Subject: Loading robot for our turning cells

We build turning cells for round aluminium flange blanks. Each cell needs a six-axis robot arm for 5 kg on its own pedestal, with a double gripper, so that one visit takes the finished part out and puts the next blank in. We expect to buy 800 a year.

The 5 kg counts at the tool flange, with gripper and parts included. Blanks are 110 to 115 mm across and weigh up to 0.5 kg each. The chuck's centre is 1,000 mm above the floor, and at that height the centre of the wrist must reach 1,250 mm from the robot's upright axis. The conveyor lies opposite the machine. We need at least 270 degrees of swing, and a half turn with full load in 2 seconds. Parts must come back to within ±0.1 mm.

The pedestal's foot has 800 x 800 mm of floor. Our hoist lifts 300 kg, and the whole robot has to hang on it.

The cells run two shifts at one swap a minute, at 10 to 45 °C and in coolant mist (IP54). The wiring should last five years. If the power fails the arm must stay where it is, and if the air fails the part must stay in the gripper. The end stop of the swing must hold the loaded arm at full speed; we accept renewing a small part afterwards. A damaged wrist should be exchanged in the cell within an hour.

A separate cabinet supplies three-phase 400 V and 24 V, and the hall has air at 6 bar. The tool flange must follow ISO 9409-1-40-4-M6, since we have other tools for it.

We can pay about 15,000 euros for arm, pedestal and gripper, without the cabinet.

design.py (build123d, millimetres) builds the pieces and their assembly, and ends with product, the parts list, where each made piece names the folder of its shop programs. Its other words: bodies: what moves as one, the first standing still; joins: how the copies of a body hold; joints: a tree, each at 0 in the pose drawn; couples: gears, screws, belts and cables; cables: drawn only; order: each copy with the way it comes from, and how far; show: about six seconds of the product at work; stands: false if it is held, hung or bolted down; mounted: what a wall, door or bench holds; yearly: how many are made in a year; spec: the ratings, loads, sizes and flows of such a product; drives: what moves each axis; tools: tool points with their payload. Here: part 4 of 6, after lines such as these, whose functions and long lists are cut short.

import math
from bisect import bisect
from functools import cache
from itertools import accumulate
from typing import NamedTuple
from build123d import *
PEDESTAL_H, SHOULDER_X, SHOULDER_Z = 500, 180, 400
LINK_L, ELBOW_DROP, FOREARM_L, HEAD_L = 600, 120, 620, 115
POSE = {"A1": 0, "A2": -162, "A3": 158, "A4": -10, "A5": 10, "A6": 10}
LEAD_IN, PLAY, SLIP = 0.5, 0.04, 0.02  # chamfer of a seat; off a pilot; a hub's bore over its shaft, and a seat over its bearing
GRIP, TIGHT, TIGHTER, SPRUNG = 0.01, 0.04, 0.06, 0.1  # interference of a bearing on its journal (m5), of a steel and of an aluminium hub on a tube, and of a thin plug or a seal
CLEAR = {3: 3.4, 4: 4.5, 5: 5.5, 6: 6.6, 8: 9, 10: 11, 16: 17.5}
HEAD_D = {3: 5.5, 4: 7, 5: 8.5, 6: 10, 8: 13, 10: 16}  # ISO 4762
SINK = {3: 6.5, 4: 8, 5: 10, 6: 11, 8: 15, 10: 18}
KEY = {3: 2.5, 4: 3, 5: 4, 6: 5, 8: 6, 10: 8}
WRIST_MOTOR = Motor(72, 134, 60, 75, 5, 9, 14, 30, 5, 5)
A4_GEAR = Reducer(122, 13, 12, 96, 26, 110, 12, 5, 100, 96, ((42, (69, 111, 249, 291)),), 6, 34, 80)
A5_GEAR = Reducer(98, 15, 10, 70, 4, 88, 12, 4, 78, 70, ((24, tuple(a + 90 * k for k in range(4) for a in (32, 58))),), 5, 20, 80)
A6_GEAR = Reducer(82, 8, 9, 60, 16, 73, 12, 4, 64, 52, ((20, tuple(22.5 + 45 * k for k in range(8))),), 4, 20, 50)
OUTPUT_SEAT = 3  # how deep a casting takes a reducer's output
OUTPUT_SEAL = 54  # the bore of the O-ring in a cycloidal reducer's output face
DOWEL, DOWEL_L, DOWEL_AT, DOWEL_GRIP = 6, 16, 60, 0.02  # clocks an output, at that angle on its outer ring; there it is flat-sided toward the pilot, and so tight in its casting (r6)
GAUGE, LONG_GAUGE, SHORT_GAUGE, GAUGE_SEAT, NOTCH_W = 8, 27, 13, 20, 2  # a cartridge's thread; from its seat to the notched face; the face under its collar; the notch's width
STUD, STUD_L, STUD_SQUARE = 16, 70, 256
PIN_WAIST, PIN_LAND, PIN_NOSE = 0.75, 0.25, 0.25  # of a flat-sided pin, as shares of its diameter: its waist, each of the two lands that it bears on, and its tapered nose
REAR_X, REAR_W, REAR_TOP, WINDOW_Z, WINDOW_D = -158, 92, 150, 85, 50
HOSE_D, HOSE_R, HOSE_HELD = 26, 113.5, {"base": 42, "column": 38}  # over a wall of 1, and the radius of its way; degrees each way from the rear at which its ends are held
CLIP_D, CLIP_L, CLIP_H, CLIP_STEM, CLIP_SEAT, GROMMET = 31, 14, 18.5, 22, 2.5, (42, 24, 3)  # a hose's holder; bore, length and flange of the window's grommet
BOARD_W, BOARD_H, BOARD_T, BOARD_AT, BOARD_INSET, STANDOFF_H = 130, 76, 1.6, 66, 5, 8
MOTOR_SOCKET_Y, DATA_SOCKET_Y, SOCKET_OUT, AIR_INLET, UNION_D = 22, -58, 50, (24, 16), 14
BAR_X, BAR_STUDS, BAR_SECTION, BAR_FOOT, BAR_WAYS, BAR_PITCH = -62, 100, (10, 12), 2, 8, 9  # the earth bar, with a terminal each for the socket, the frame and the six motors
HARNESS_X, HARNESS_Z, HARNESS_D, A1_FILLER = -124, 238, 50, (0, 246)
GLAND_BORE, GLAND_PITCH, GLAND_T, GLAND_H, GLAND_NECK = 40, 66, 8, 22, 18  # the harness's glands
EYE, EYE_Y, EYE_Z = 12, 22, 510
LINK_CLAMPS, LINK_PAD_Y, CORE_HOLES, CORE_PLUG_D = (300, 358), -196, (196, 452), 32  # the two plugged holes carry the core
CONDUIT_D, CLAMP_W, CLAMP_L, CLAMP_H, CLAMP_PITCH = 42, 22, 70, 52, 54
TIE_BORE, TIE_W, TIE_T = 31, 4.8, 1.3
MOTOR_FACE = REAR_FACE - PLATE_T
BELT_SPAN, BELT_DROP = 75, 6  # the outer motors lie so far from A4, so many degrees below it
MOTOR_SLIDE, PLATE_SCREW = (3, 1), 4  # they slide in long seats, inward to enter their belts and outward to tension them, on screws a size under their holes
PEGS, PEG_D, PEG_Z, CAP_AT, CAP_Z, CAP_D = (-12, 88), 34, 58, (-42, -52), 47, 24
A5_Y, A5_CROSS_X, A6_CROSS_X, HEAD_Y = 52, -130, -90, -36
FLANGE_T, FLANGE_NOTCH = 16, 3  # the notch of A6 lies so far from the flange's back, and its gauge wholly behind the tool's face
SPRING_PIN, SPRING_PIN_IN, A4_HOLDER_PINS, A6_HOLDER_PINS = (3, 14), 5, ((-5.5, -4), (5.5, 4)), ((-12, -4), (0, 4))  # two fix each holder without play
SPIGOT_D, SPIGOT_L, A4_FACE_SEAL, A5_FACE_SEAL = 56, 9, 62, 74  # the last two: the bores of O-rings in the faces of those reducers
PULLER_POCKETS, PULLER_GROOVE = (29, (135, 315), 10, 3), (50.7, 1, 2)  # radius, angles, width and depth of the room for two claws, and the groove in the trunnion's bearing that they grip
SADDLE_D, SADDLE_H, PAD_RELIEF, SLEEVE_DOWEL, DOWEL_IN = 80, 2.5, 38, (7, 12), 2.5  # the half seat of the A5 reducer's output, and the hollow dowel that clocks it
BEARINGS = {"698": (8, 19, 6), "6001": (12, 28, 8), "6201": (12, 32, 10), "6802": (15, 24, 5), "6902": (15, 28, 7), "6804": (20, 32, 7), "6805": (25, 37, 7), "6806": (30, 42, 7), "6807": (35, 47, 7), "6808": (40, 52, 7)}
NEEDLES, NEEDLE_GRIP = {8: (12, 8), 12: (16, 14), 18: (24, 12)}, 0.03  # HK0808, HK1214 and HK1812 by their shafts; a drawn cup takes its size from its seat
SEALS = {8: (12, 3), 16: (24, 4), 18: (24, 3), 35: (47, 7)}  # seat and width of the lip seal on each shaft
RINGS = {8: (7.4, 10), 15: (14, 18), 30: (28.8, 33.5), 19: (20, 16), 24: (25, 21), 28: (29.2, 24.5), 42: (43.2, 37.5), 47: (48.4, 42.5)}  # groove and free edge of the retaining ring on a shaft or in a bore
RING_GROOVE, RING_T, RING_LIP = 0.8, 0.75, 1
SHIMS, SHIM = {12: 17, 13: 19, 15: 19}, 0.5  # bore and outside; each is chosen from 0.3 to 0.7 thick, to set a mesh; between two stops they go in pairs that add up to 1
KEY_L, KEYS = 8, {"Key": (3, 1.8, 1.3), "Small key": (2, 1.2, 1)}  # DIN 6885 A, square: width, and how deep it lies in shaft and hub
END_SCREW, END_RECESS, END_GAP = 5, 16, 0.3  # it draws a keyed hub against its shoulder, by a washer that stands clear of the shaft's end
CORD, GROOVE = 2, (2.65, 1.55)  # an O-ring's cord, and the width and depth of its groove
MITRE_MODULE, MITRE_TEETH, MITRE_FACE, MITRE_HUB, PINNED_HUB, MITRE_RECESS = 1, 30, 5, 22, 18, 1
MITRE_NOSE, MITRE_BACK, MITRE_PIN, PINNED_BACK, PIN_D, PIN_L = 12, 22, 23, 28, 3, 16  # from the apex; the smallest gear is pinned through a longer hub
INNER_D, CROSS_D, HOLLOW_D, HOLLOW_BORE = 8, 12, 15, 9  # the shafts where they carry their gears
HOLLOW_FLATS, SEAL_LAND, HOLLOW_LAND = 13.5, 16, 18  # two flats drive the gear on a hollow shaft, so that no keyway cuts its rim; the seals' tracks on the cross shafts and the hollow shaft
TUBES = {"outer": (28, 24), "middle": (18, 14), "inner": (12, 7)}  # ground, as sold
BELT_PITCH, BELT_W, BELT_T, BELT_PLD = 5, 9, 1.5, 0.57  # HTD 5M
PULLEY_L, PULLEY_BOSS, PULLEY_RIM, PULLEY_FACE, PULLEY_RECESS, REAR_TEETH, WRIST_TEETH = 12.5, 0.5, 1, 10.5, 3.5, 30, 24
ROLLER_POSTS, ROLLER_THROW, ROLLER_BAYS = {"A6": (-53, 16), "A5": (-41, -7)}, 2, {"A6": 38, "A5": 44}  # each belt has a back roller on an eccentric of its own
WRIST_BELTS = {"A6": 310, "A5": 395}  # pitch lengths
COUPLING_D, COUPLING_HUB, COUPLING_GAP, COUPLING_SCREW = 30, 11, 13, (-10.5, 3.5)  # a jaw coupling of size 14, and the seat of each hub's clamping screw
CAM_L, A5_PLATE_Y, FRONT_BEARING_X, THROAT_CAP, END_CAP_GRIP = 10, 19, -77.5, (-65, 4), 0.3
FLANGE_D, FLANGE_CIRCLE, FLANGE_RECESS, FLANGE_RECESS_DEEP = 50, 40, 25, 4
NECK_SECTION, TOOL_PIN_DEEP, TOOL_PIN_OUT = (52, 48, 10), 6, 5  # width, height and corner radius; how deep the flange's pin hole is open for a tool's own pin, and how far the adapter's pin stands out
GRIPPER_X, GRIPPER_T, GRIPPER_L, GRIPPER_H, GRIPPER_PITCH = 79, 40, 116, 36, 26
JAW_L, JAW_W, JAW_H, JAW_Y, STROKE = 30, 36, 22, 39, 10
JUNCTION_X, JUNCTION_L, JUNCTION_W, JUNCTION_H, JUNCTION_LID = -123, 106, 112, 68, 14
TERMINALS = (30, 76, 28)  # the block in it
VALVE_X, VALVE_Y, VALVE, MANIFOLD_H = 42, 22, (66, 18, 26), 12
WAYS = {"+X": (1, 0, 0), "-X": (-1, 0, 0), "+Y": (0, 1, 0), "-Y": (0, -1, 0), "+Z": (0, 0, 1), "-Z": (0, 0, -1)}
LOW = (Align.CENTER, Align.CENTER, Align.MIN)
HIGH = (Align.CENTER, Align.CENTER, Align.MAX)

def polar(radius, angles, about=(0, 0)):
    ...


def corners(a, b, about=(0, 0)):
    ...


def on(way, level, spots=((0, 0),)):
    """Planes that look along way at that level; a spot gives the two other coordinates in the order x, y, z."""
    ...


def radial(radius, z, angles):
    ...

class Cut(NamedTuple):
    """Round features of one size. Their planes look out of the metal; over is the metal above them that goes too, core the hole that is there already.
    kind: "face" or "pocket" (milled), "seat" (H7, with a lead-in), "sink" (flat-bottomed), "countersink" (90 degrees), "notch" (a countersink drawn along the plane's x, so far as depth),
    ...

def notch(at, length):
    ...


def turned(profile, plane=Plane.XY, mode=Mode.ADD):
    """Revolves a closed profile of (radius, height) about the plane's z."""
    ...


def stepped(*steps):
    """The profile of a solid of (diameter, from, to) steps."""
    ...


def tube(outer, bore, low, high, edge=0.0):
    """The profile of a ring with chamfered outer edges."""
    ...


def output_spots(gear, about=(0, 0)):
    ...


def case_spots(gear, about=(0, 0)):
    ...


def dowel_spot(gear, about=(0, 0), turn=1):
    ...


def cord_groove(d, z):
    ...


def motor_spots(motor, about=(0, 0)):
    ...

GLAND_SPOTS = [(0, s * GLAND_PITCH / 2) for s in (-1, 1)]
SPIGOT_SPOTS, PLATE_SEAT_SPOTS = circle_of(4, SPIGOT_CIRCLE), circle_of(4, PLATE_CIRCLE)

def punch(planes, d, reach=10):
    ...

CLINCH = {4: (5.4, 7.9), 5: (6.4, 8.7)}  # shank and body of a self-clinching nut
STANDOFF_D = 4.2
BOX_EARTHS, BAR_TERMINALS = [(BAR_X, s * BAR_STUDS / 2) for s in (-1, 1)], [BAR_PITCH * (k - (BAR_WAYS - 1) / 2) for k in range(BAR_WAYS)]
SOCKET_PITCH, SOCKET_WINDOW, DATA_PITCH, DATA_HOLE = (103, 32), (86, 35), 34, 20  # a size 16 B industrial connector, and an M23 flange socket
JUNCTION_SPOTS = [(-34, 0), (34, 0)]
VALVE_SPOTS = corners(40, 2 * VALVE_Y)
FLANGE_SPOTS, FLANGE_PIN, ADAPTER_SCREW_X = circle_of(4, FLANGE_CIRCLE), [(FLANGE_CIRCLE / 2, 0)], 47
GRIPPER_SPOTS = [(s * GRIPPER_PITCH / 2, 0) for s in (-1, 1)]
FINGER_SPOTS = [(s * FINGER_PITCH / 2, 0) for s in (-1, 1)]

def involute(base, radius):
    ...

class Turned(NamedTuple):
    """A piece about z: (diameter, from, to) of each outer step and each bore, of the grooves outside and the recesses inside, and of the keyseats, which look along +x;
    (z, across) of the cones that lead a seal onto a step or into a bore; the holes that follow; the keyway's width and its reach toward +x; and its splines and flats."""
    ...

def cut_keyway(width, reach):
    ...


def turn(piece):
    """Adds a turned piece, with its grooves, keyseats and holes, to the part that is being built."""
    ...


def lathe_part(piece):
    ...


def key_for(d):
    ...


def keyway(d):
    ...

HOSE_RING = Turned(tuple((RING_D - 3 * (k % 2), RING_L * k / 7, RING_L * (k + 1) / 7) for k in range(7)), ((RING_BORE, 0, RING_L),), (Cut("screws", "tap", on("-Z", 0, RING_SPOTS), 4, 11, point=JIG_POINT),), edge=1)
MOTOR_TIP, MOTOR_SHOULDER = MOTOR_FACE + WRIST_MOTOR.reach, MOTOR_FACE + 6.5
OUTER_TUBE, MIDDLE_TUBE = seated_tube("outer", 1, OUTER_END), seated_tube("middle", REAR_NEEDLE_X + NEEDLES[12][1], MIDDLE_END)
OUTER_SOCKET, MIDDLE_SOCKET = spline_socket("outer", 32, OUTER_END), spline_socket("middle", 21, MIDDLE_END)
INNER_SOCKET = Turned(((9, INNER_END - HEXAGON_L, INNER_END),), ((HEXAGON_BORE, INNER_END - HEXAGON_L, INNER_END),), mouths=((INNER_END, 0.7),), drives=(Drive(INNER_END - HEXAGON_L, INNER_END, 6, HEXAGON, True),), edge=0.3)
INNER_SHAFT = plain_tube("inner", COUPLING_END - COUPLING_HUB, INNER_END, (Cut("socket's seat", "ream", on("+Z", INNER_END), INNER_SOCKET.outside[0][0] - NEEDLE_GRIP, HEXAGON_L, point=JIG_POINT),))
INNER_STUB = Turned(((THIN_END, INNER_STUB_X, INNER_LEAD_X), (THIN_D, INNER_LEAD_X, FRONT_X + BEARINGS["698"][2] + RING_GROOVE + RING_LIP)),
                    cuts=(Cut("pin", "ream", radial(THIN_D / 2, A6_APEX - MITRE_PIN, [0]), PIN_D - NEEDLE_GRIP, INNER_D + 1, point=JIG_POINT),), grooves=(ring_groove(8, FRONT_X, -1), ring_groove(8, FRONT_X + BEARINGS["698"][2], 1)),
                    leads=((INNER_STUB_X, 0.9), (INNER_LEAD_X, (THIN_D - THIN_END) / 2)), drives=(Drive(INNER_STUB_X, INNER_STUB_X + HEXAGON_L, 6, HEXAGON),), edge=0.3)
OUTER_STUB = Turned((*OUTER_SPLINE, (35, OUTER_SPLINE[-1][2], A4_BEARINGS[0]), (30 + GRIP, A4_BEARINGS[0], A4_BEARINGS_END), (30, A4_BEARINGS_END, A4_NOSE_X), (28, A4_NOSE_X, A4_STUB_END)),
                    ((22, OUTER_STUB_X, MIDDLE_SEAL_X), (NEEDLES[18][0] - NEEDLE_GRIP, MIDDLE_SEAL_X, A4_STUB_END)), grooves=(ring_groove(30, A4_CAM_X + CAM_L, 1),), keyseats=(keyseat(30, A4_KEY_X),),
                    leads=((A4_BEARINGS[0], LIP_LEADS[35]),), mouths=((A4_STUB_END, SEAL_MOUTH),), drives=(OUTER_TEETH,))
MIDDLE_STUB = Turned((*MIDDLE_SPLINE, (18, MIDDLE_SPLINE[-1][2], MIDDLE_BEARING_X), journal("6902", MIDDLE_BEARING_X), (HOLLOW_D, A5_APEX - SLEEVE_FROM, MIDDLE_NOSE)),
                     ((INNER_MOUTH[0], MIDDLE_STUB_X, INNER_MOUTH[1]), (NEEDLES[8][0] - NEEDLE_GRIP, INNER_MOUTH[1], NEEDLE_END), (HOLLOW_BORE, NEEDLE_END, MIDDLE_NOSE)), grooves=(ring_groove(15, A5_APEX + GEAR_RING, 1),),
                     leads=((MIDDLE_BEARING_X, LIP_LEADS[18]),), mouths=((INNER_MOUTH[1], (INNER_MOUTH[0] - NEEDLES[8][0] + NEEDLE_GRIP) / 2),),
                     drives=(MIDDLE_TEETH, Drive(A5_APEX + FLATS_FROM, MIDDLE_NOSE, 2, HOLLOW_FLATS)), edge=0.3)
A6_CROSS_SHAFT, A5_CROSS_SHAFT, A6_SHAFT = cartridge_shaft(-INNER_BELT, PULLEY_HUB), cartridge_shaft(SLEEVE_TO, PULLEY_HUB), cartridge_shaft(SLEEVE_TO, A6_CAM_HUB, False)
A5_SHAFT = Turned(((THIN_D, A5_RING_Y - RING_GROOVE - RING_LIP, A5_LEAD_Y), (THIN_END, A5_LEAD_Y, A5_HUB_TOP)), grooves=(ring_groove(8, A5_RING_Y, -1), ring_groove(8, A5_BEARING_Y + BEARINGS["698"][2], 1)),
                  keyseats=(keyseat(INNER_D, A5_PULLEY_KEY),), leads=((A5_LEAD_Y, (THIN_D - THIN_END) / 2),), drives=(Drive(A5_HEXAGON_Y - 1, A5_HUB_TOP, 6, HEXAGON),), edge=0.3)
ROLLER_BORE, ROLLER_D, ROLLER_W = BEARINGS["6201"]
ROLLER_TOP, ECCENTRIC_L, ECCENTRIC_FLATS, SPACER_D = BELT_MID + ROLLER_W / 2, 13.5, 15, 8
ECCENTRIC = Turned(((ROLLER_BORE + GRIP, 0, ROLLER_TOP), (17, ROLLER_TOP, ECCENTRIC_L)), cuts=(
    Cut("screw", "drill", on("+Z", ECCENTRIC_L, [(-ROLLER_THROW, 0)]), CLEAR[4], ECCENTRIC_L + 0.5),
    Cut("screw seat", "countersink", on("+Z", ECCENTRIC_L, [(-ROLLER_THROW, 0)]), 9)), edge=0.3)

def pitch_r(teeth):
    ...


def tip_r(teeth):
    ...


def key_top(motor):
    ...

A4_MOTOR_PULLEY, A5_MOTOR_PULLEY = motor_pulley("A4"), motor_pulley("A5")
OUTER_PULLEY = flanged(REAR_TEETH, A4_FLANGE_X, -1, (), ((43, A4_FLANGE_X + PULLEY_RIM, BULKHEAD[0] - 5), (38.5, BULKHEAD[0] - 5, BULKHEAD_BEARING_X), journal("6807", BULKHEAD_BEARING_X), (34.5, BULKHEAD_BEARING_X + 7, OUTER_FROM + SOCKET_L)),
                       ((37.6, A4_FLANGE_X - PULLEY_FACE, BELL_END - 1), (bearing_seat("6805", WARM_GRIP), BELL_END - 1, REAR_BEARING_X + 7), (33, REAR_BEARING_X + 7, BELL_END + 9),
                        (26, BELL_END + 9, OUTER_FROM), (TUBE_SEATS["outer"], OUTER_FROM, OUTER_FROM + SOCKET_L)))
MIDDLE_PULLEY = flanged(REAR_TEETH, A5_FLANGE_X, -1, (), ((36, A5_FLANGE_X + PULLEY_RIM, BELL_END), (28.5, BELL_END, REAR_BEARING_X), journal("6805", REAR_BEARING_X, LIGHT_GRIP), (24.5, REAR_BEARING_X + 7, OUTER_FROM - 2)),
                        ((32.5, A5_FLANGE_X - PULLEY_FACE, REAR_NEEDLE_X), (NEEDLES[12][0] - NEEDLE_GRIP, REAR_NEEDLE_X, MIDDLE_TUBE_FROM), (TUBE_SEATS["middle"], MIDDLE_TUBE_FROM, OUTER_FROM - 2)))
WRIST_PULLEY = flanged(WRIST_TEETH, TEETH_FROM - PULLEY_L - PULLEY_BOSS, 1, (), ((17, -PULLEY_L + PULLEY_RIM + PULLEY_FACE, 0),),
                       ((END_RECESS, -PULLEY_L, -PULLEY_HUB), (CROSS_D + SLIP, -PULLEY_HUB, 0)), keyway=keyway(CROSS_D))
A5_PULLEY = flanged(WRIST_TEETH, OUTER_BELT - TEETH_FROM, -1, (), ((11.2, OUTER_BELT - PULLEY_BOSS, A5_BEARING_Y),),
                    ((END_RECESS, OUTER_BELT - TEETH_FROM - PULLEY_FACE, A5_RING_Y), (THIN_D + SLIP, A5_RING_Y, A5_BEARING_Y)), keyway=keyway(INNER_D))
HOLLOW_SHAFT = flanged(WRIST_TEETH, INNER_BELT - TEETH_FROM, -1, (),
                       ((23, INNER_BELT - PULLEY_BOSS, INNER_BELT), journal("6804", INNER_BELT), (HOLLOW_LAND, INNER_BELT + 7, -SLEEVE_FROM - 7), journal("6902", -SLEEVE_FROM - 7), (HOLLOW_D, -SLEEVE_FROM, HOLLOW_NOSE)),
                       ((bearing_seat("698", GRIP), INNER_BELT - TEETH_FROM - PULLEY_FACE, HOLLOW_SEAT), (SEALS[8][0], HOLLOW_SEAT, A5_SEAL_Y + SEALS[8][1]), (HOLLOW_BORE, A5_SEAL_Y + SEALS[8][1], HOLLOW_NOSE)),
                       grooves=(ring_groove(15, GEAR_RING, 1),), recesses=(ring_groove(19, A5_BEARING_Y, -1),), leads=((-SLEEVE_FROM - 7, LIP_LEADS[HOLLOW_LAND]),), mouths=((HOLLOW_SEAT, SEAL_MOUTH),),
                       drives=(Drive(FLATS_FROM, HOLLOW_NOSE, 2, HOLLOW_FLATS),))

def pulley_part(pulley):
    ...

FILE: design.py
def make_a5_cross_shaft():
    return lathe_part(A5_CROSS_SHAFT)


def make_a6_cross_shaft():
    return lathe_part(A6_CROSS_SHAFT)


def make_hollow_shaft():
    """It turns on A5, round the A5 shaft, and drives A6; its pulley is cut on it"""
    return pulley_part(HOLLOW_SHAFT)


def make_a5_shaft():
    return lathe_part(A5_SHAFT)


def make_a6_shaft():
    return lathe_part(A6_SHAFT)


def make_hose_ring():
    return lathe_part(HOSE_RING)


def make_eccentric():
    """It carries a belt's roller; a ring spanner on its hexagon sets the tension, and a screw clamps it"""
    with BuildPart() as eccentric:
        turn(ECCENTRIC)
        with BuildSketch():
            RegularPolygon(ECCENTRIC_FLATS / 2, 6, major_radius=False)
        extrude(amount=ECCENTRIC_L, mode=Mode.INTERSECT)
    return eccentric.part


def make_outer_tube():
    return lathe_part(OUTER_TUBE)


def make_middle_tube():
    return lathe_part(MIDDLE_TUBE)


def make_inner_shaft():
    return lathe_part(INNER_SHAFT)


def make_outer_socket():
    return lathe_part(OUTER_SOCKET)


def make_middle_socket():
    return lathe_part(MIDDLE_SOCKET)


def make_inner_socket():
    return lathe_part(INNER_SOCKET)


def make_outer_stub():
    return lathe_part(OUTER_STUB)


def make_middle_stub():
    return lathe_part(MIDDLE_STUB)


def make_inner_stub():
    return lathe_part(INNER_STUB)


def make_wrist_pulley():
    return pulley_part(WRIST_PULLEY)


def make_a5_pulley():
    return pulley_part(A5_PULLEY)


def make_middle_pulley():
    return pulley_part(MIDDLE_PULLEY)


def make_outer_pulley():
    return pulley_part(OUTER_PULLEY)


def make_a4_motor_pulley():
    return pulley_part(A4_MOTOR_PULLEY)


def make_a5_motor_pulley():
    return pulley_part(A5_MOTOR_PULLEY)


FLANGE_SCREW_Z, FLANGE_SINK = 10, 7.4  # eight screws of class 12.9, evenly spaced between the tool's holes

TOOL_FLANGE = Turned(((A6_GEAR.bore - PLAY, -2, 0), (FLANGE_D - PLAY / 2, 0, FLANGE_T)), ((12, -2, FLANGE_T - FLANGE_RECESS_DEEP), (FLANGE_RECESS, FLANGE_T - FLANGE_RECESS_DEEP, FLANGE_T)), (
    Cut("screw seats", "sink", on("+Z", FLANGE_T, output_spots(A6_GEAR)), FLANGE_SINK, FLANGE_T - FLANGE_SCREW_Z),
    Cut("screws", "drill", on("+Z", FLANGE_SCREW_Z, output_spots(A6_GEAR)), CLEAR[A6_GEAR.tap], FLANGE_SCREW_Z + 1),
    Cut("tool screws", "tap", on("+Z", FLANGE_T, FLANGE_SPOTS), 6, FLANGE_T + 2),
    Cut("flange pin", "ream", on("+Z", FLANGE_T, FLANGE_PIN), DOWEL, FLANGE_T + 1),
    Cut("tool pin", "ream", on("+Z", FLANGE_T, FLANGE_PIN), DOWEL + SLIP, TOOL_PIN_DEEP),
    notch(radial(FLANGE_D / 2, FLANGE_NOTCH, [0]), 2 * FLANGE_NOTCH + 1)))


def make_tool_flange():
    """ISO 9409-1-40-4-M6."""
    return lathe_part(TOOL_FLANGE)


# ---------------------------------------------------------------- bought: servomotors, about z, with the shaft toward +z
MOTOR_PILOT_L, PLUG_THREAD, PLUG_L = 6, 23, 50


def motor_sockets(motor):
    """The mouths of the power and the resolver socket: side by side and forward on the small motor, in a row and sideways on the others."""
    x = motor.side / 2 + 17
    if motor is not WRIST_MOTOR:
        return [Plane((x, 14, z - motor.length), x_dir=(1, 0, 0), z_dir=(0, 1, 0)) for z in (62, 18)]
    return [Plane((x, y, 62 - motor.length), x_dir=(1, 0, 0), z_dir=(0, 0, 1)) for y in (-15, 15)]


def motor_inside(motor):
    """Diameters of the stator and its bore, and of the rotor's journals."""
    return round(0.76 * motor.side), round(0.44 * motor.side), motor.shaft + 3


def seal_groove(d, z):
    turned(tube(d + 1, *cord_groove(d, z)), mode=Mode.SUBTRACT)


def face_groove(bore, z, way=-1):
    """For the O-ring of that bore, in a face at z whose metal lies toward -1 or +1."""
    turned(tube(bore + CORD + GROOVE[0], bore + CORD - GROOVE[0], *sorted((z, z + way * GROOVE[1]))), mode=Mode.SUBTRACT)


@cache
def make_motor_case(motor):
    side, length, (stator, _, journal) = motor.side, motor.length, motor_inside(motor)
    notch = motor_spots(motor)[0][0] - HEAD_D[motor.screw] / 2 - 1.5
    with BuildPart() as case:
        for z0, z1, less in ((0, -motor.flange, 0), (-motor.flange, -0.66 * length, 1), (-0.66 * length, -0.86 * length, 0), (-0.86 * length, -length, 3)):
            with BuildSketch(Plane.XY.offset(z0)) as outline:
                Rectangle(side - less, side - less)
                chamfer(outline.vertices(), side / 14)
                if z0:
                    with Locations(*corners(2 * notch + 40, 2 * notch + 40)):
                        RectangleRounded(40, 40, 5, mode=Mode.SUBTRACT)
            extrude(amount=z1 - z0)
        turned([(0, 0), (motor.pilot / 2 - PLAY / 2, 0), (motor.pilot / 2 - PLAY / 2, MOTOR_PILOT_L - 0.5), (motor.pilot / 2 - 0.5, MOTOR_PILOT_L), (0, MOTOR_PILOT_L)])
        if motor is not WRIST_MOTOR:
            seal_groove(motor.pilot, MOTOR_PILOT_L / 2)
        turned(tube(min(44, side / 2), 0, -length - (5 if motor is WRIST_MOTOR else 14), 1 - length, 2))
        for mouth in motor_sockets(motor):
            turned(stepped((25, -28, 0), (PLUG_THREAD, 0, 10)), mouth)
            turned(stepped((27, -21, 0)), Plane(mouth.origin - mouth.z_dir * 15 + Vector(3, 0, 0), z_dir=(1, 0, 0)))
        turned(stepped((journal + 0.06, 4 - length, -0.95 * length + 2), (stator, -0.95 * length + 2, -0.85 * length), (journal + 0.06, -0.85 * length, -0.8 * length), (stator, -0.8 * length, -0.1 * length), (journal + 0.06, -0.1 * length, MOTOR_PILOT_L)), mode=Mode.SUBTRACT)
        punch(on("+Z", 0, motor_spots(motor)), CLEAR[motor.screw], 2 * motor.flange)
    return case.part


@cache
def make_motor_stator(motor):
    """The laminations, with the heads of the winding at both ends"""
    (outer, bore, _), length = motor_inside(motor), motor.length
    with BuildPart() as stator:
        turned(tube(outer, bore, -0.53 * length, -0.2 * length))
        turned(tube(outer - 6, bore + 4, -0.61 * length, -0.12 * length, 2))
    return stator.part


@cache
def make_motor_brake(motor):
    """Spring-applied, released by 24 V"""
    (outer, _, journal), length = motor_inside(motor), motor.length
    with BuildPart() as brake:
        turned(tube(outer - 6, journal + 4, -0.8 * length, -0.68 * length, 1))
    return brake.part


@cache
def make_motor_resolver(motor):
    with BuildPart() as resolver:
        turned(tube(min(52, motor_inside(motor)[0] - 14), motor_inside(motor)[2] + 1, -0.92 * motor.length, -0.85 * motor.length, 1))
    return resolver.part


@cache
def make_motor_rotor(motor):
    """The shaft with its magnets and its brake disc"""
    (outer, bore, journal), length = motor_inside(motor), motor.length
    with BuildPart() as rotor:
        turned(stepped((journal, 5 - length, -0.68 * length + 0.3), (outer - 12, -0.68 * length + 0.3, -0.66 * length), (journal, -0.66 * length, -0.53 * length), (bore - 1.5, -0.53 * length, -0.2 * length), (journal, -0.2 * length, MOTOR_SHOULDER - MOTOR_FACE), (motor.shaft, MOTOR_SHOULDER - MOTOR_FACE, motor.reach)))
        with Locations((0, 0, 12)):
            Box(key_top(motor), motor.key, motor.reach - 16, align=(Align.MIN, Align.CENTER, Align.MIN))
        turned(stepped((motor.tap, motor.reach - 3 * motor.tap, motor.reach)), mode=Mode.SUBTRACT)
    return rotor.part


@cache
def make_plug():
    with BuildPart() as plug:
        turned([(PLUG_THREAD / 2, 0), (13.5, 0), (13.5, 14), (12, 15), (12, 20), (13, 21), (13, 38), (9, PLUG_L), (0, PLUG_L), (0, 10), (PLUG_THREAD / 2, 10)])
    return plug.part


# ---------------------------------------------------------------- bought: reducers, about z, with the output face at z = 0
def gear_length(gear):
    return gear.proud + gear.flange + gear.back


def seal_z(gear):
    return -gear.proud - gear.flange - 6


@cache
def make_reducer_case(gear):
    front, rear, end = -gear.proud, -gear.proud - gear.flange, -gear_length(gear)
    nose = -1 if gear is A6_GEAR else -OUTPUT_SEAT - 1
    with BuildPart() as case:
        turned(tube(gear.across, 0, rear, front, 0.8))
        turned(tube(gear.neck, 0, front - 1, nose, 0.5))
        turned(tube(gear.pilot - PLAY, 0, end, rear + 1, 0.5))
        turned(stepped((gear.pilot - 16 + 0.1, end, front - gear.flange / 2), (gear.output + 0.1, front - gear.flange / 2, 0)), mode=Mode.SUBTRACT)
        if gear is A5_GEAR:
            face_groove(A5_FACE_SEAL, rear, 1)
        else:
            seal_groove(gear.pilot, seal_z(gear))
        punch(on("+Z", front, case_spots(gear)), CLEAR[gear.screw], 2 * gear.flange)
    return case.part


@cache
def make_reducer_output(gear):
    """The carrier of a cycloidal reducer, or the cup and inner bearing ring of a strain-wave one"""
    step, end, inner = 0.05 - gear.proud - gear.flange / 2, -gear_length(gear), gear.pilot - 16
    with BuildPart() as output:
        turned([(0, end + 0.5), (inner / 2, end + 0.5), (inner / 2, step), (gear.output / 2 - PLAY / 2, step), (gear.output / 2 - PLAY / 2, -0.5), (gear.output / 2 - 0.5, 0), (0, 0)])
        if gear.ratio > 100:
            turned(stepped((gear.bore, end, -10), (8, -10, 0)), mode=Mode.SUBTRACT)
            punch(on("+Z", 0, dowel_spot(gear)), DOWEL + 0.02, DOWEL_L + 2)
            face_groove(OUTPUT_SEAL, 0)
        else:
            turned(stepped((inner - 2, end, -2 * gear.tap - 4), *(((gear.bore, -2 * gear.tap - 4, -OUTPUT_SEAT), (SPIGOT_D, -OUTPUT_SEAT, 0)) if gear is A4_GEAR else ())), mode=Mode.SUBTRACT)
        if gear is A4_GEAR:
            face_groove(A4_FACE_SEAL, 0)
            punch(on("+Z", -OUTPUT_SEAT, SPIGOT_SPOTS), 3, 12)
        if gear is A5_GEAR:
            punch(on("+Z", 0, output_spots(gear)[-1:]), SLEEVE_DOWEL[0] + 2 * SLIP, 2 * DOWEL_IN + 0.4)
        if gear is A6_GEAR:
            punch(on("+Z", 0), gear.bore, 6)
            punch(on("+Z", 0, FLANGE_PIN), DOWEL + 0.02, 2 * (DOWEL_L + TOOL_PIN_DEEP - FLANGE_T + 1))
        punch(on("+Z", 0, output_spots(gear)), gear.tap, 4 * gear.tap)
    return output.part


@cache
def make_wave_generator(gear, shaft, hub_d, hub_l):
    """The cam with its flexible bearing, and a keyed hub that reaches back to the shaft's bearing"""
    with BuildPart() as cam:
        turned(tube(gear.pilot - 18.1, shaft + SLIP, 0, CAM_L, 0.5))
        turned(tube(hub_d, shaft + SLIP, -hub_l, 0))
        cut_keyway(*keyway(shaft))
    return cam.part


INPUT_SCREW_L = 25


@cache
def make_input_gear(gear, motor, gap):
    """The reducer's pinion, keyed on the motor's shaft, from the motor's face"""
    with BuildPart() as pinion:
        turned(stepped((gear.bore - 2, MOTOR_PILOT_L + 2, motor.reach + 8), (gear.bore - 12, motor.reach + 8, gap + 12), (gear.bore - 2, gap + 12, gap + 24)))
        turned(stepped((motor.shaft + SLIP, 0, motor.reach), (CLEAR[6], motor.reach, motor.reach + 12), (SINK[6], motor.reach + 12, gap + 24)), mode=Mode.SUBTRACT)
        Box(key_top(motor) + 0.3, motor.key + SLIP, motor.reach - 2, align=(Align.MIN, Align.CENTER, Align.MIN), mode=Mode.SUBTRACT)
    return pinion.part


# ---------------------------------------------------------------- bought: machine elements
@cache
def make_mitre_gear(bore):
    """The apex of its cone is the origin, and it lies below; a tooth and the keyway, a flat or the pin point along +x"""
    m, r = MITRE_MODULE, MITRE_MODULE * MITRE_TEETH / 2
    virtual = r * math.sqrt(2)
    small, base = 1 - MITRE_FACE / virtual, virtual * math.cos(math.radians(20))

    def back_cone(height):
        return r + height / math.sqrt(2), height / math.sqrt(2) - r

    flank = []
    for height in (-1.4 * m, -0.8 * m, -0.3 * m, 0.3 * m, 0.95 * m):
        radius = virtual + height
        angle = (math.pi * m / 4 - 0.025) / virtual + involute(base, virtual) - involute(base, radius)
        (x, z), y = back_cone(radius * math.cos(angle) - virtual), radius * math.sin(angle)
        flank.append(Vector(x, y, z))
    outline = flank + [Vector(p.X, -p.Y, p.Z) for p in flank[::-1]]
    tooth = Solid.make_loft([Wire.make_polygon([p * k for p in outline]) for k in (0.995, small + 0.005)], ruled=True)
    (x, z), (hub, back) = back_cone(-1.25 * m), (PINNED_HUB / 2, -PINNED_BACK) if bore == INNER_D else (MITRE_HUB / 2, -MITRE_BACK)
    with BuildPart() as gear:
        turned([(bore / 2 + SLIP / 2, -MITRE_NOSE), (x * small, -MITRE_NOSE), (x * small, z * small), (x, z), (x - 1.5, z - 1.5), (hub, z - 2.5), (hub, back), (bore / 2 + SLIP / 2, back)])
        with PolarLocations(0, MITRE_TEETH):
            add(tooth)
        if bore == INNER_D:
            punch(on("+X", 0, [(0, -MITRE_PIN)]), PIN_D, 2 * MITRE_HUB)
        elif bore == HOLLOW_D:
            with BuildSketch(Plane.XY.offset(back)):
                Circle(bore / 2 + 1)
                Rectangle(HOLLOW_FLATS, 2 * bore, mode=Mode.SUBTRACT)
            extrude(amount=MITRE_BACK - MITRE_NOSE)
        else:
            cut_keyway(*keyway(bore))
            punch(on("+Z", -MITRE_NOSE), END_RECESS, 2 * MITRE_RECESS)
    return gear.part


def belt_run(span, roller):
    """A wrist belt about a pulley at the origin and one at x = span, which a roller dents: the slope in degrees on each side of the roller, and its pitch length."""
    r, (x, y) = pitch_r(WRIST_TEETH) + ROLLER_D / 2 + BELT_T - BELT_PLD, roller
    slopes = [math.asin(r / math.hypot(u, y)) - math.atan2(y, u) for u in (x, span - x)]
    return [math.degrees(a) for a in slopes], span + WRIST_TEETH * BELT_PITCH + sum(math.sqrt(u * u + y * y - r * r) + r * a for u, a in zip((x, span - x), slopes))


def roller_setting(axis):
    """The belt's span, the angle of the eccentric that makes it taut, and where the roller then lies."""
    span, (x, z) = -{"A5": A5_CROSS_X, "A6": A6_CROSS_X}[axis], ROLLER_POSTS[axis]
    spots = {angle: polar(ROLLER_THROW, [angle], (span + x, abs(z)))[0] for angle in range(90, 271)}
    return next((span, angle, spot) for angle, spot in spots.items() if belt_run(span, spot)[1] >= WRIST_BELTS[axis])


@cache
def make_wrist_belt(axis):
    """Its back; its teeth are left off"""
    span, _, roller = roller_setting(axis)
    (rear, front), _ = belt_run(span, roller)
    with BuildPart() as belt:
        with BuildSketch():
            for back, mode in ((BELT_T, Mode.ADD), (0, Mode.SUBTRACT)):
                r = tip_r(WRIST_TEETH) + back
                arcs = [polar(r, (90 - rear, 180, 270)), polar(r, (270, 0, 90 + front), (span, 0)), polar(ROLLER_D / 2 + BELT_T - back, (270 + front, 270, 270 - rear), roller)]
                with BuildLine():
                    for arc, after in zip(arcs, arcs[1:] + arcs[:1]):
                        ThreePointArc(*arc)
                        Line(arc[-1], after[0])
                make_face(mode=mode)
        extrude(amount=BELT_W / 2, both=True)
    return belt.part


@cache
def make_motor_belt():
    """Its back; its teeth are left off"""
    with BuildPart() as belt:
        with BuildSketch(), Locations((BELT_SPAN / 2, 0)):
            SlotCenterToCenter(BELT_SPAN, 2 * (tip_r(REAR_TEETH) + BELT_T))
            SlotCenterToCenter(BELT_SPAN, 2 * tip_r(REAR_TEETH), mode=Mode.SUBTRACT)
        extrude(amount=BELT_W / 2, both=True)
    return belt.part


@cache
def make_ring(profile):
    with BuildPart() as ring:
        turned(list(profile))
    return ring.part


def make_bearing(size, ring):
    bore, outer, width = BEARINGS[size]
    middle = bore + 0.32 * (outer - bore)
    profile = tube(middle, bore, 0, width) if ring == "inner" else tube(outer, middle + 0.1, 0, width, 0.3)
    if (size, ring) == ("6808", "outer"):
        d, low, high = PULLER_GROOVE
        profile[3:3] = [(outer / 2, low), (d / 2, low), (d / 2, high), (outer / 2, high)]
    return make_ring(tuple(profile))


@cache
def make_o_ring(bore):
    with BuildPart() as ring:
        Torus(bore / 2 + CORD / 2, CORD / 2)
    return ring.part


def o_ring_bore(pilot):
    return round(pilot - 2 * GROOVE[1])


@cache
def make_screw(standard, d, length):
    """A socket screw: cap (ISO 4762), button (ISO 7380) or countersunk (ISO 10642)."""
    r, tip = d / 2, min(0.6, 0.12 * d)
    shank = [(0, -length), (r - tip, -length), (r, tip - length), (r, -0.62 * d * (standard == "ISO10642"))]
    head, key = {"ISO4762": ([(HEAD_D[d] / 2, 0), (HEAD_D[d] / 2, 0.9 * d), (HEAD_D[d] / 2 - 0.1 * d, d), (0, d)], KEY[d]),
                 "ISO7380": ([(0.95 * d, 0), (0.95 * d, 0.08 * d), (0.86 * d, 0.22 * d), (0.65 * d, 0.43 * d), (0.38 * d, 0.55 * d), (0, 0.55 * d)], 0.6 * d),
                 "ISO10642": ([(1.12 * d, 0), (0, 0)], 0.6 * d)}[standard]
    with BuildPart() as screw:
        turned(shank + head)
        with BuildSketch(Plane.XY.offset(head[-1][1])):
            RegularPolygon(key / 2, 6, major_radius=False)
        extrude(amount=-(0.5 if standard == "ISO4762" else 0.35) * d, mode=Mode.SUBTRACT)
    return screw.part


NUTS, WASHERS = {5: (8, 4.7), UNION_D: (17, 4), STUD: (24, 14.8)}, {4: (9, 4.3, 0.8), STUD: (30, 17, 3)}  # across flats and high; outside, bore and thickness


@cache
def make_nut(d):
    flats, high = NUTS[d]
    edge = high / 10
    with BuildPart() as nut:
        with BuildSketch():
            RegularPolygon(flats / 2, 6, major_radius=False)
        extrude(amount=high)
        turned([(d / 2, 0), (flats / 2, 0), (0.585 * flats, edge), (0.585 * flats, high - edge), (flats / 2, high), (d / 2, high)], mode=Mode.INTERSECT)
    return nut.part


def make_washer(d):
    outer, bore, thickness = WASHERS[d]
    return make_ring(tuple(tube(outer, bore, 0, thickness)))


def make_pin(d, low, high):
    return make_ring(tuple(tube(d, 0, low, high, min(0.6, d / 10))))


@cache
def make_flat_sided_pin(d, length, proud, grip):
    """Its lands lie toward +x and -x, square to the line to the round pin or the pilot"""
    shank, r, tight = length - proud, (d - SLIP) / 2, (d + grip) / 2
    waist, land, nose = PIN_WAIST * d, PIN_LAND * d, PIN_NOSE * d
    point_ = math.sqrt(r**2 - land**2 / 4) * waist / (waist - land)
    with BuildPart() as pin:
        with BuildSketch(Plane.XY.offset(shank)):
            Polygon((point_, 0), (0, waist / 2), (-point_, 0), (0, -waist / 2), align=None)
        extrude(amount=proud)
        turned([(0, shank), (r, shank), (r, length - nose), (r - nose / 3, length), (0, length)], mode=Mode.INTERSECT)
        turned([(0, 0), (tight - 0.6, 0), (tight, 0.6), (tight, shank), (0, shank)])
    return pin.part


@cache
def make_spring_pin():
    """ISO 8752, as it sits in its holes."""
    d, length = SPRING_PIN
    with BuildPart() as pin:
        turned(tube(d + SLIP, 0.6 * d, 0, length, 0.3))
        Box(d, 0.3, 2 * length, align=(Align.MIN, Align.CENTER, Align.CENTER), mode=Mode.SUBTRACT)
    return pin.part


def make_clinch_nut(d):
    shank, outer = CLINCH[d]
    return make_ring(((d / 2, -0.9), (shank / 2, -0.9), (shank / 2, 0), (outer / 2, 0), (outer / 2, 2), (d / 2, 2)))


@cache
def make_oil_plug():
    """With a hexagon socket and a sealing collar."""
    with BuildPart() as plug:
        turned(stepped((10, -8, 0), (14, 0, 3)))
        with BuildSketch(Plane.XY.offset(3)):
            RegularPolygon(2.5, 6, major_radius=False)
        extrude(amount=-5, mode=Mode.SUBTRACT)
    return plug.part


@cache
def make_gauge_cartridge(reach):
    """A spring holds its pin 1 clear of the notched face; a dial gauge, screwed on in place of the cap, pushes it home. Pin and cap are drawn as one with it"""
    with BuildPart() as gauge:
        pin = [(0, 1 - reach), (1.5, 2.5 - reach), (1.5, 4 - reach), (3, 4 - reach), (3, -GAUGE), (GAUGE / 2, -GAUGE), (GAUGE / 2, 0)]
        turned([*pin, (9, 0), (9, 4), (7.5, 4), (7.5, 15), (6.5, 16), (0, 16)])
        with Locations((0, 0, 16)):
            Box(16, 1.6, 4, mode=Mode.SUBTRACT)
    return gauge.part


@cache
def make_lifting_eye():
    """DIN 580."""
    with BuildPart() as eye:
        turned([(0, -20), (EYE / 2, -20), (EYE / 2, 0), (15, 0), (15, 4), (9, 11), (0, 11)])
        with Locations((0, 0, 28)):
            Torus(21, 6, rotation=(0, 90, 0))
    return eye.part


CLAMP_SEAT = 40  # the screws' heads, above the clamp's foot


@cache
def make_conduit_clamp(half):
    """A split clamp for the conduit, which runs along x."""
    with BuildPart() as clamp:
        with BuildSketch(Plane.YZ) as outline:
            Rectangle(CLAMP_L, CLAMP_SEAT, align=(Align.CENTER, Align.MIN))
            fillet(outline.vertices(), 2)
            with Locations((0, CLAMP_H / 2)):
                Circle(CLAMP_H / 2 - 0.5)
                Circle(CONDUIT_D / 2 + 0.3, mode=Mode.SUBTRACT)
        extrude(amount=CLAMP_W / 2, both=True)
        spots = [(0, s * CLAMP_PITCH / 2) for s in (-1, 1)]
        punch(on("+Z", 0, spots), CLEAR[5], 2 * CLAMP_H)
        punch(on("+Z", CLAMP_H, spots), SINK[5], 2 * (CLAMP_H - CLAMP_SEAT))
        split(bisect_by=Plane.XY.offset(CLAMP_H / 2), keep=Keep.TOP if half == "cap" else Keep.BOTTOM)
    return clamp.part


@cache
def make_hose_holder():
    """Its ribs clamp a hose that runs along y on the cables in it; they and the seam of its clip are left off"""
    with BuildPart() as holder:
        with BuildSketch(Plane.XZ):
            Rectangle(CLIP_STEM, CLIP_H, align=(Align.CENTER, Align.MIN))
            with Locations((0, CLIP_H)):
                Circle(CLIP_D / 2)
                Circle(HOSE_D / 2 + 0.1, mode=Mode.SUBTRACT)
        extrude(amount=CLIP_L / 2, both=True)
        turned(stepped((CLEAR[5], 0, CLIP_SEAT), (SINK[5], CLIP_SEAT, CLIP_H + CLIP_D)), mode=Mode.SUBTRACT)
    return holder.part


@cache
def make_cable_tie():
    """Round the harness, where it leaves the column for the conduit."""
    with BuildPart() as tie:
        turned(tube(TIE_BORE + 2 * TIE_T, TIE_BORE, -TIE_W / 2, TIE_W / 2))
        with Locations((TIE_BORE / 2 + 0.5, 0, 0)):
            Box(5, 7, TIE_W + 3, align=(Align.MIN, Align.CENTER, Align.CENTER))
    return tie.part


def make_grommet():
    bore, length, flange = GROMMET
    r, wall = bore / 2, (WINDOW_D + SPRUNG) / 2
    return make_ring(((r + 2, flange), (wall + 2, flange), (wall + 2, 0), (wall, 0), (wall, 1 - length), (wall - 1, -length), (r + 2, -length), (r, 2 - length), (r, flange - 2)))


@cache
def make_earth_bar():
    """Each terminal has a screw of its own; they are drawn as one with it"""
    width, high = BAR_SECTION
    with BuildPart() as bar:
        Box(width, BAR_STUDS + 14, BAR_FOOT, align=LOW)
        Box(width, BAR_WAYS * BAR_PITCH + 2, high, align=LOW)
        with Locations(*((0, y, high) for y in BAR_TERMINALS)):
            Cylinder(3, 3, align=LOW)
        with Locations((0, 0, high + 3)):
            Box(1, BAR_STUDS, 1.2, align=HIGH, mode=Mode.SUBTRACT)
        punch(on("+X", 0, [(y, high / 2) for y in BAR_TERMINALS]), 4.5, 2 * width)
        punch(on("+Z", 0, [(0, y) for _, y in BOX_EARTHS]), CLEAR[5])
    return bar.part


SOCKET_T = 4


@cache
def make_motor_socket():
    with BuildPart() as socket:
        with BuildSketch():
            RectangleRounded(SOCKET_PITCH[0] + 10, SOCKET_PITCH[1] + 11, 4)
        extrude(amount=SOCKET_T)
        with BuildSketch():
            RectangleRounded(SOCKET_WINDOW[0] + 7, SOCKET_WINDOW[1] + 7, 5)
        extrude(amount=28)
        Box(SOCKET_WINDOW[0] - 4, SOCKET_WINDOW[1] - 4, 16, align=HIGH)
        with Locations((0, 0, 28)):
            Box(SOCKET_WINDOW[0], SOCKET_WINDOW[1], 14, align=HIGH, mode=Mode.SUBTRACT)
        with Locations((0, 0, 14)), GridLocations(9, 7, 8, 4):
            Cylinder(1.25, 10, align=LOW)
        punch(on("+Z", 0, corners(*SOCKET_PITCH)), CLEAR[4])
    return socket.part


@cache
def make_data_socket():
    with BuildPart() as socket:
        with BuildSketch():
            SlotCenterToCenter(DATA_PITCH, 10, 90)
            Circle(14)
        extrude(amount=SOCKET_T)
        turned(stepped((DATA_HOLE - 0.5, -12, 0), (PLUG_THREAD, 0, 22)))
        punch(on("+Z", 22), 19, 20)
        punch(on("+Z", 0, [(0, s * DATA_PITCH / 2) for s in (-1, 1)]), CLEAR[4])
    return socket.part


GLAND_SEATS = [plane for way, s in (("+X", 1), ("-X", -1)) for plane in on(way, s * JUNCTION_L / 2, [(-30, 30), (30, 30)])]


@cache
def make_junction_box(half):
    with BuildPart() as box:
        with BuildSketch():
            RectangleRounded(JUNCTION_L, JUNCTION_W, 7)
        extrude(amount=JUNCTION_H)
        fillet(box.faces().sort_by(Axis.Z)[-1].edges(), 2)
        with BuildSketch(Plane.XY.offset(8)):
            RectangleRounded(JUNCTION_L - 10, JUNCTION_W - 10, 3)
        extrude(amount=JUNCTION_H - 11, mode=Mode.SUBTRACT)
        with Locations((0, 0, 8)):
            Box(*TERMINALS, align=LOW)
        punch(on("+Z", JUNCTION_H, corners(JUNCTION_L - 16, JUNCTION_W - 16)), 8, 3)  # the heads of the lid's screws
        punch(GLAND_SEATS, 16, 12)
        punch(on("-Z", 0, JUNCTION_SPOTS), 4, 15)
        split(bisect_by=Plane.XY.offset(JUNCTION_H - JUNCTION_LID), keep=Keep.TOP if half == "lid" else Keep.BOTTOM)
        chamfer(box.faces().sort_by(Axis.Z)[0 if half == "lid" else -1].outer_wire().edges(), 0.6)
    return box.part


@cache
def make_gland():
    with BuildPart() as gland:
        turned([(4.5, -8), (8, -8), (8, 0), (7.6, 0), (7.6, 5.5), (10.6, 5.5), (10.6, 19), (10, 20.1), (7.6, 25), (4.5, 25)])
        with BuildSketch():
            RegularPolygon(9.5, 6, major_radius=False)
            Circle(4.5, mode=Mode.SUBTRACT)
        extrude(amount=3.5)
    return gland.part


@cache
def make_harness_gland():
    """Its two halves, drawn as one, squeeze a rubber insert with a hole for each cable; the insert is left off"""
    with BuildPart() as gland:
        with BuildSketch():
            Circle(HARNESS_D / 2 + 3)
            SlotCenterToCenter(GLAND_PITCH, 14, 90)
        extrude(amount=GLAND_T)
        turned(tube(HARNESS_D - 0.3, 0, -GLAND_NECK, 1, 0.5))
        turned(tube(HARNESS_D + 3, 0, 1, GLAND_H, 1))
        punch(on("+Z", 0), GLAND_BORE, 2 * GLAND_H)
        punch(on("+Z", 0, GLAND_SPOTS), CLEAR[5], 2 * GLAND_T)
    return gland.part


UNION_L = 14


@cache
def make_air_union():
    """A bulkhead fitting with a push-in socket at each end."""
    with BuildPart() as union:
        with BuildSketch():
            RegularPolygon(NUTS[UNION_D][0] / 2, 6, major_radius=False)
        extrude(amount=4)
        turned(stepped((UNION_D, -UNION_L, 0), (12, 0, UNION_L)))
        punch(on("+Z", 0), 6, 2 * UNION_L)
    return union.part


VALVE_PORTS, VALVE_SIDE = (-2, 16), VALVE_Y + VALVE[1] / 2
VALVE_INLET = on("+Y", VALVE_SIDE, [(8, MANIFOLD_H / 2)])[0]


@cache
def make_valve_block():
    """Two valves on a manifold, with its inlet on one side and its silencer on the other."""
    with BuildPart() as block:
        Box(VALVE[0], 2 * VALVE_SIDE, MANIFOLD_H, align=LOW)
        with Locations((0, -VALVE_Y), (0, VALVE_Y)):
            Box(*VALVE, align=LOW)
            with Locations((-VALVE[0] / 2 + 8, 0, VALVE[2])):
                Box(16, VALVE[1] - 2, 7, align=LOW)
            with Locations(*((x, 0, VALVE[2]) for x in VALVE_PORTS)):
                Cylinder(5, 9, align=LOW)
        turned(stepped((10, -2 * VALVE_SIDE - 9, 9)), VALVE_INLET)
        punch(on("-Z", 0, VALVE_SPOTS), 4, 16)
    return block.part


GRIPPER_SCREW_Z, JAW_FOOT, JAW_NECK = 30, (24, 10), (14, 5)
GRIPPER_PORTS = on("+X", GRIPPER_T / 2, [(-22, 12), (22, 12), (22, 22)])  # to open, to close, and for the jaws' switches


@cache
def make_gripper_body():
    """A parallel gripper whose jaws run along y in T-slots."""
    with BuildPart() as gripper:
        Box(GRIPPER_T, GRIPPER_L, GRIPPER_H, align=LOW)
        chamfer(gripper.edges().filter_by(Axis.Z), 1.5)
        with Locations(*((0, s * (JAW_Y - STROKE / 2), GRIPPER_H) for s in (-1, 1))):
            Box(JAW_NECK[0] + 0.1, JAW_L + STROKE, JAW_NECK[1], align=HIGH, mode=Mode.SUBTRACT)
            with Locations((0, 0, -JAW_NECK[1])):
                Box(JAW_FOOT[0] + 0.1, JAW_L + STROKE, JAW_FOOT[1] + 0.1, align=HIGH, mode=Mode.SUBTRACT)
        punch(on("+Z", 0, GRIPPER_SPOTS), CLEAR[5], 2 * GRIPPER_H)
        punch(on("+Z", GRIPPER_H, GRIPPER_SPOTS), SINK[5], 2 * (GRIPPER_H - GRIPPER_SCREW_Z))
        for port in GRIPPER_PORTS:
            turned(stepped((9, 0, 10)), port)
    return gripper.part


@cache
def make_gripper_jaw():
    with BuildPart() as jaw:
        with Locations((0, 0, 0.05)):
            Box(JAW_W, JAW_L, JAW_H - 0.05, align=LOW)
            Box(JAW_NECK[0], JAW_L, JAW_NECK[1] + 0.1, align=HIGH)
        with Locations((0, 0, -JAW_NECK[1] - 0.05)):
            Box(JAW_FOOT[0], JAW_L, JAW_FOOT[1], align=HIGH)
        punch(on("+Z", JAW_H, FINGER_SPOTS), 4, 22)
    return jaw.part


def make_buffer(d, length, stud, stud_length):
    return make_ring(((0, -stud_length), (stud / 2, -stud_length), (stud / 2, 0), (d / 2, 0), (d / 2, length - 1.5), (d / 2 - 1.5, length), (0, length)))


def make_standoff():
    return make_ring(tuple(tube(STANDOFF_D, 3, 0, STANDOFF_H)))


def make_needle_bearing(shaft):
    outer, length = NEEDLES[shaft]
    return make_ring(tuple(tube(outer, shaft + PLAY, 0, length, 0.3)))


def make_lip_seal(shaft):
    """Its lip looks toward +z, where the oil is; its garter spring is left off"""
    (outer, width), r = SEALS[shaft], shaft / 2
    rim_, mid = (outer + SPRUNG) / 2, (shaft + outer) / 4
    return make_ring(((r + 0.4, 0), (rim_ - 0.3, 0), (rim_, 0.3), (rim_, width), (mid + 0.3, width), (mid + 0.3, 0.4 * width), (mid - 0.1, 0.4 * width), (mid - 0.1, 0.9 * width), (r + 0.3, 0.9 * width), (r - 0.04, 0.7 * width)))

def make_retaining_ring(d):
    """A spiral ring of flat wire, drawn as one closed turn."""
    bore, outer = sorted(RINGS[d])
    return make_ring(tuple(tube(outer, bore, 0, RING_T)))


def make_shim(bore):
    return make_ring(tuple(tube(SHIMS[bore] - 0.1, bore + 0.1, 0, SHIM)))


END_WASHERS = {15: (5.3, 1.2), 18: (5.5, 2)}  # bore and thickness of ISO 7093 and of DIN 440, by their outsides


def make_end_washer(outer):
    return make_ring(tuple(tube(outer, END_WASHERS[outer][0], 0, END_WASHERS[outer][1])))


@cache
def make_key(name):
    width = KEYS[name][0]
    with BuildPart() as key:
        with BuildSketch():
            SlotOverall(KEY_L, width, 90)
        extrude(amount=width)
    return key.part


def coupling_screw(side):
    return on("+Y", COUPLING_SCREW[1], [(COUPLING_SCREW[0], -COUPLING_HUB / 2 if side == "motor" else COUPLING_GAP + COUPLING_HUB / 2)])[0]


@cache
def make_coupling_hub(side):
    """A half of the jaw coupling, from the motor's shaft end; the shaft's half is drawn with the spider. Each hub is slit, and a screw draws it shut."""
    with BuildSketch(Plane.XY.offset(0.5), mode=Mode.PRIVATE) as jaws:
        Polygon((0, 0), *polar(COUPLING_D, (60, 120)), align=None)
        mirror(about=Plane.XZ)
        Circle(COUPLING_D / 2, mode=Mode.INTERSECT)
        Circle(COUPLING_D / 4, mode=Mode.SUBTRACT)
    low, bore = (-COUPLING_HUB, WRIST_MOTOR.shaft) if side == "motor" else (COUPLING_GAP, TUBES["inner"][0])
    with BuildPart() as hub:
        turned(tube(COUPLING_D, bore - SLIP, low, low + COUPLING_HUB + 0.5 * (side == "motor"), 0.3))
        with Locations((-COUPLING_D / 2, 0, 0)):
            Box(COUPLING_D, 1, 4 * COUPLING_GAP, mode=Mode.SUBTRACT)
        turned(stepped((3, -COUPLING_D, -COUPLING_SCREW[1]), (CLEAR[3], -COUPLING_SCREW[1], 0), (HEAD_D[3] + 0.5, 0, COUPLING_D)), coupling_screw(side), Mode.SUBTRACT)
        if side == "motor":
            cut_keyway(WRIST_MOTOR.key + SLIP, key_top(WRIST_MOTOR) + 0.3)
        else:
            turned(tube(COUPLING_D - 0.6, 8, 1.5, COUPLING_GAP))
        extrude(jaws.sketch, COUPLING_GAP - 2, mode=Mode.ADD if side == "motor" else Mode.SUBTRACT)
    return hub.part


def make_end_cap():
    """A rubber-cased cap that shuts a bearing's bore, with its hollow inward. Its case has the oversize of DIN 3760."""
    r, high = (BEARINGS["698"][1] + END_CAP_GRIP) / 2, THROAT_CAP[1]
    return make_ring(((0, 0), (r, 0), (r, -high), (r - 1.5, -high), (r - 1.5, -1.2), (0, -1.2)))


def make_core_plug():
    """DIN 443, pressed in with its hollow inward."""
    r = (CORE_PLUG_D + SPRUNG) / 2
    return make_ring(((0, 0), (r - 1, 0), (r, -1), (r, -6), (r - 1.2, -6), (r - 1.2, -1.2), (0, -1.2)))


def make_cap():
    r = (CAP_D + SPRUNG) / 2
    return make_ring(((0, 9), (14, 9), (16, 7), (16, 0), (r, 0), (r, -6), (r - 2, -6), (r - 2, 6), (0, 6)))


LOCK_T, LUG_T, LUG_BARREL = 0.6, 1, Plane((7.6, 0, 2.2), z_dir=(1, 0, 1))


def make_lock_washer():
    """DIN 6798 A; its teeth are left off"""
    return make_ring(tuple(tube(10, 5.3, 0, LOCK_T)))


@cache
def make_earth_lug():
    """DIN 46234, with its barrel bent up."""
    with BuildPart() as lug:
        turned(tube(10, 5.3, 0, LUG_T))
        with Locations((4, 0, 0)):
            Box(5.6, 4, LUG_T, align=(Align.MIN, Align.CENTER, Align.MIN))
        turned(stepped((5.4, 0, 8)), LUG_BARREL)
    return lug.part


# ---------------------------------------------------------------- where each copy goes, and the order of assembly
BASE = Pos(0, 0, PEDESTAL_H)
COLUMN = BASE * Rot(0, 0, POSE["A1"])
LINK = COLUMN * Pos(SHOULDER_X, 0, SHOULDER_Z) * Rot(0, POSE["A2"], 0)
FOREARM = LINK * Pos(LINK_L, 0, 0) * Rot(0, POSE["A3"], 0) * Pos(0, 0, ELBOW_DROP)
WRIST = FOREARM * Pos(FOREARM_L, 0, 0) * Rot(POSE["A4"], 0, 0)
HEAD = WRIST * Rot(0, POSE["A5"], 0)
TOOL = HEAD * Pos(HEAD_L, 0, 0) * Rot(POSE["A6"], 0, 0)
FRAMES = {"base": BASE, "column": COLUMN, "link arm": LINK, "forearm": FOREARM, "wrist": WRIST, "head": HEAD, "tool": TOOL}
HERE, HALF_TOOTH = Location(), Rot(0, 0, 180 / MITRE_TEETH)
ORANGE, BLACK, CREAM = "#e8631c paint", "black paint", "#d9d6c8 paint"
COPIES, PLACES, BODIES, FASTENERS, JOINS, JOINTS, COUPLES, UNITS, LUGS = {}, {}, {name: [] for name in FRAMES}, {}, [], [], [], {}, {}


def located(place):
    return place.location if isinstance(place, Plane) else place


def point(place, spot=(0, 0, 0)):
    return [round(v, 4) for v in (place * Pos(*spot)).position]


def heading(place, way="+Z"):
    ahead = (place * Pos(*WAYS.get(way, way))).position - place.position
    return [round(v, 7) + 0.0 for v in ahead.normalized()]


def fit(name, body, places=(HERE,), joined=None, how="press"):
    """Notes copies of a piece at places in a body's frame, and gives their names."""
    names = []
    for place in places:
        COPIES.setdefault(name, []).append(FRAMES[body] * located(place))
        names.append(f"{name}-{len(COPIES[name])}")
        PLACES[names[-1]] = COPIES[name][-1]
    BODIES[body] += names
    JOINS.extend([copy, other, how] for copy in names for other in joined or ())
    return names


def put(copies, travel=0, way="+Z"):
    """The steps that bring copies in, each from that way of its own axes."""
    steps = {}
    for copy in copies:
        steps.setdefault(tuple(heading(PLACES[copy], way)), []).append(copy)
    return [{"put": names, "from": list(side), "travel": travel} for side, names in steps.items()] if travel else [{"put": copies}]


def group(name, steps, travel, way="+Z"):
    """Built aside, then brought in from that way of its first piece's axes."""
    return [{"group": name, "steps": steps}, {"put": ["@" + name], "from": heading(PLACES[steps[0]["put"][0]], way), "travel": travel}]


def screws(body, places, d, length, kind="Screw", deep=0):
    name, standard = f"{kind} M{d}x{length}", {"Button screw": "ISO7380", "Countersunk screw": "ISO10642"}.get(kind, "ISO4762")
    FASTENERS[name] = {"bought": f"{standard} M{d}x{length}", "finish": ORANGE if kind == "Painted screw" else "zinc steel" if kind in ("Button screw", "Bright screw") else "blackened steel"}
    return put(fit(name, body, places), length + 2 + deep)


def under(place, planes):
    return [located(place) * located(plane) for plane in planes]


def hinge(name, parent, body, place, **more):
    JOINTS.append({"name": name, "type": "hinge", "on": parent, "moves": body, "at": point(FRAMES[parent] * located(place)), "axis": heading(FRAMES[parent] * located(place)), **more})


def spindle(name, parent, place):
    """A body that turns freely about the z of a place on its parent; that place is its frame."""
    FRAMES[name], BODIES[name] = FRAMES[parent] * located(place), []
    hinge(name, parent, name, place)
    return name


def along(z, flip=False):
    return Pos(0, 0, z) * Rot(180 * flip, 0, 0)


def on_shaft(body, shaft, z=0, flip=False):
    """A place on the axis of a shaft, in the frame of a body."""
    return FRAMES[body].inverse() * FRAMES[shaft] * along(z, flip)


def bearing(size, housing, shaft, z, journal_, seat=None, kind="Bearing"):
    """Both rings, from z upward on the shaft; the outer one is pressed in if a seat is given."""
    return fit(f"{kind} {size} outer ring", housing, [on_shaft(housing, shaft, z)], seat) + fit(f"{kind} {size} inner ring", shaft, [along(z)], journal_)


def retaining_ring(d, body, shaft, face, way):
    return [{"put": fit(f"Retaining ring {d}", body, [on_shaft(body, shaft, face, way < 0)]), "in_place": "wound"}]


def lip_seal(d, body, seat, shaft, z):
    return fit(f"Lip seal {d}", body, [on_shaft(body, shaft, z)], seat)


def parallel_key(body, d, z):
    width, deep, _ = KEYS[key_for(d)]
    return put(fit(key_for(d), body, on("+X", d / 2 - deep, [(0, z)])), width)


def end_screw(body, z, way, washer=15):
    """It clamps a hub whose face at z looks toward +1 or -1."""
    place = along(z, way < 0)
    return put(fit(f"End washer {washer}", body, [place]), 10) + screws(body, [place * along(END_WASHERS[washer][1])], END_SCREW, 10 if washer == 15 else 12, "Button screw")


def reducer(size, case_body, case_at, output_body, output_at):
    return fit(f"{size} reducer case", case_body, [case_at]) + fit(f"{size} reducer output", output_body, [output_at])


def case_screws(body, gear, place, length, kind="Painted screw"):
    return screws(body, under(place, on("+Z", -gear.proud, case_spots(gear))), gear.screw, length, kind)


def o_ring(body, pilot, place, travel):
    return put(fit(f"O-ring {o_ring_bore(pilot)}", body, [place]), abs(travel), "+Z" if travel > 0 else "-Z")


def servomotor(axis, size, motor, body, place, rotor, rotor_at=HERE):
    parts = [copy for part in ("case", "stator", "brake", "resolver") for copy in fit(f"{size} motor {part}", body, [place])] + fit(f"{size} motor rotor", rotor, [rotor_at])
    UNITS[axis] = {"by": [parts[1], parts[4]], "body": body, "sockets": under(place, motor_sockets(motor))}
    return parts


def motor_screws(body, motor, place, length):
    seats = under(place, on("-Z", -motor.flange, motor_spots(motor)))
    if motor is not WRIST_MOTOR:
        return screws(body, seats, motor.screw, length)
    return put(fit(f"Washer M{PLATE_SCREW}", body, seats), 10) + screws(body, [seat * along(WASHERS[PLATE_SCREW][2]) for seat in seats], PLATE_SCREW, length)


def plugs(axis):
    return put([copy for kind, socket in zip(("Power plug", "Signal plug"), UNITS[axis]["sockets"]) for copy in fit(kind, UNITS[axis]["body"], [socket])], 11)
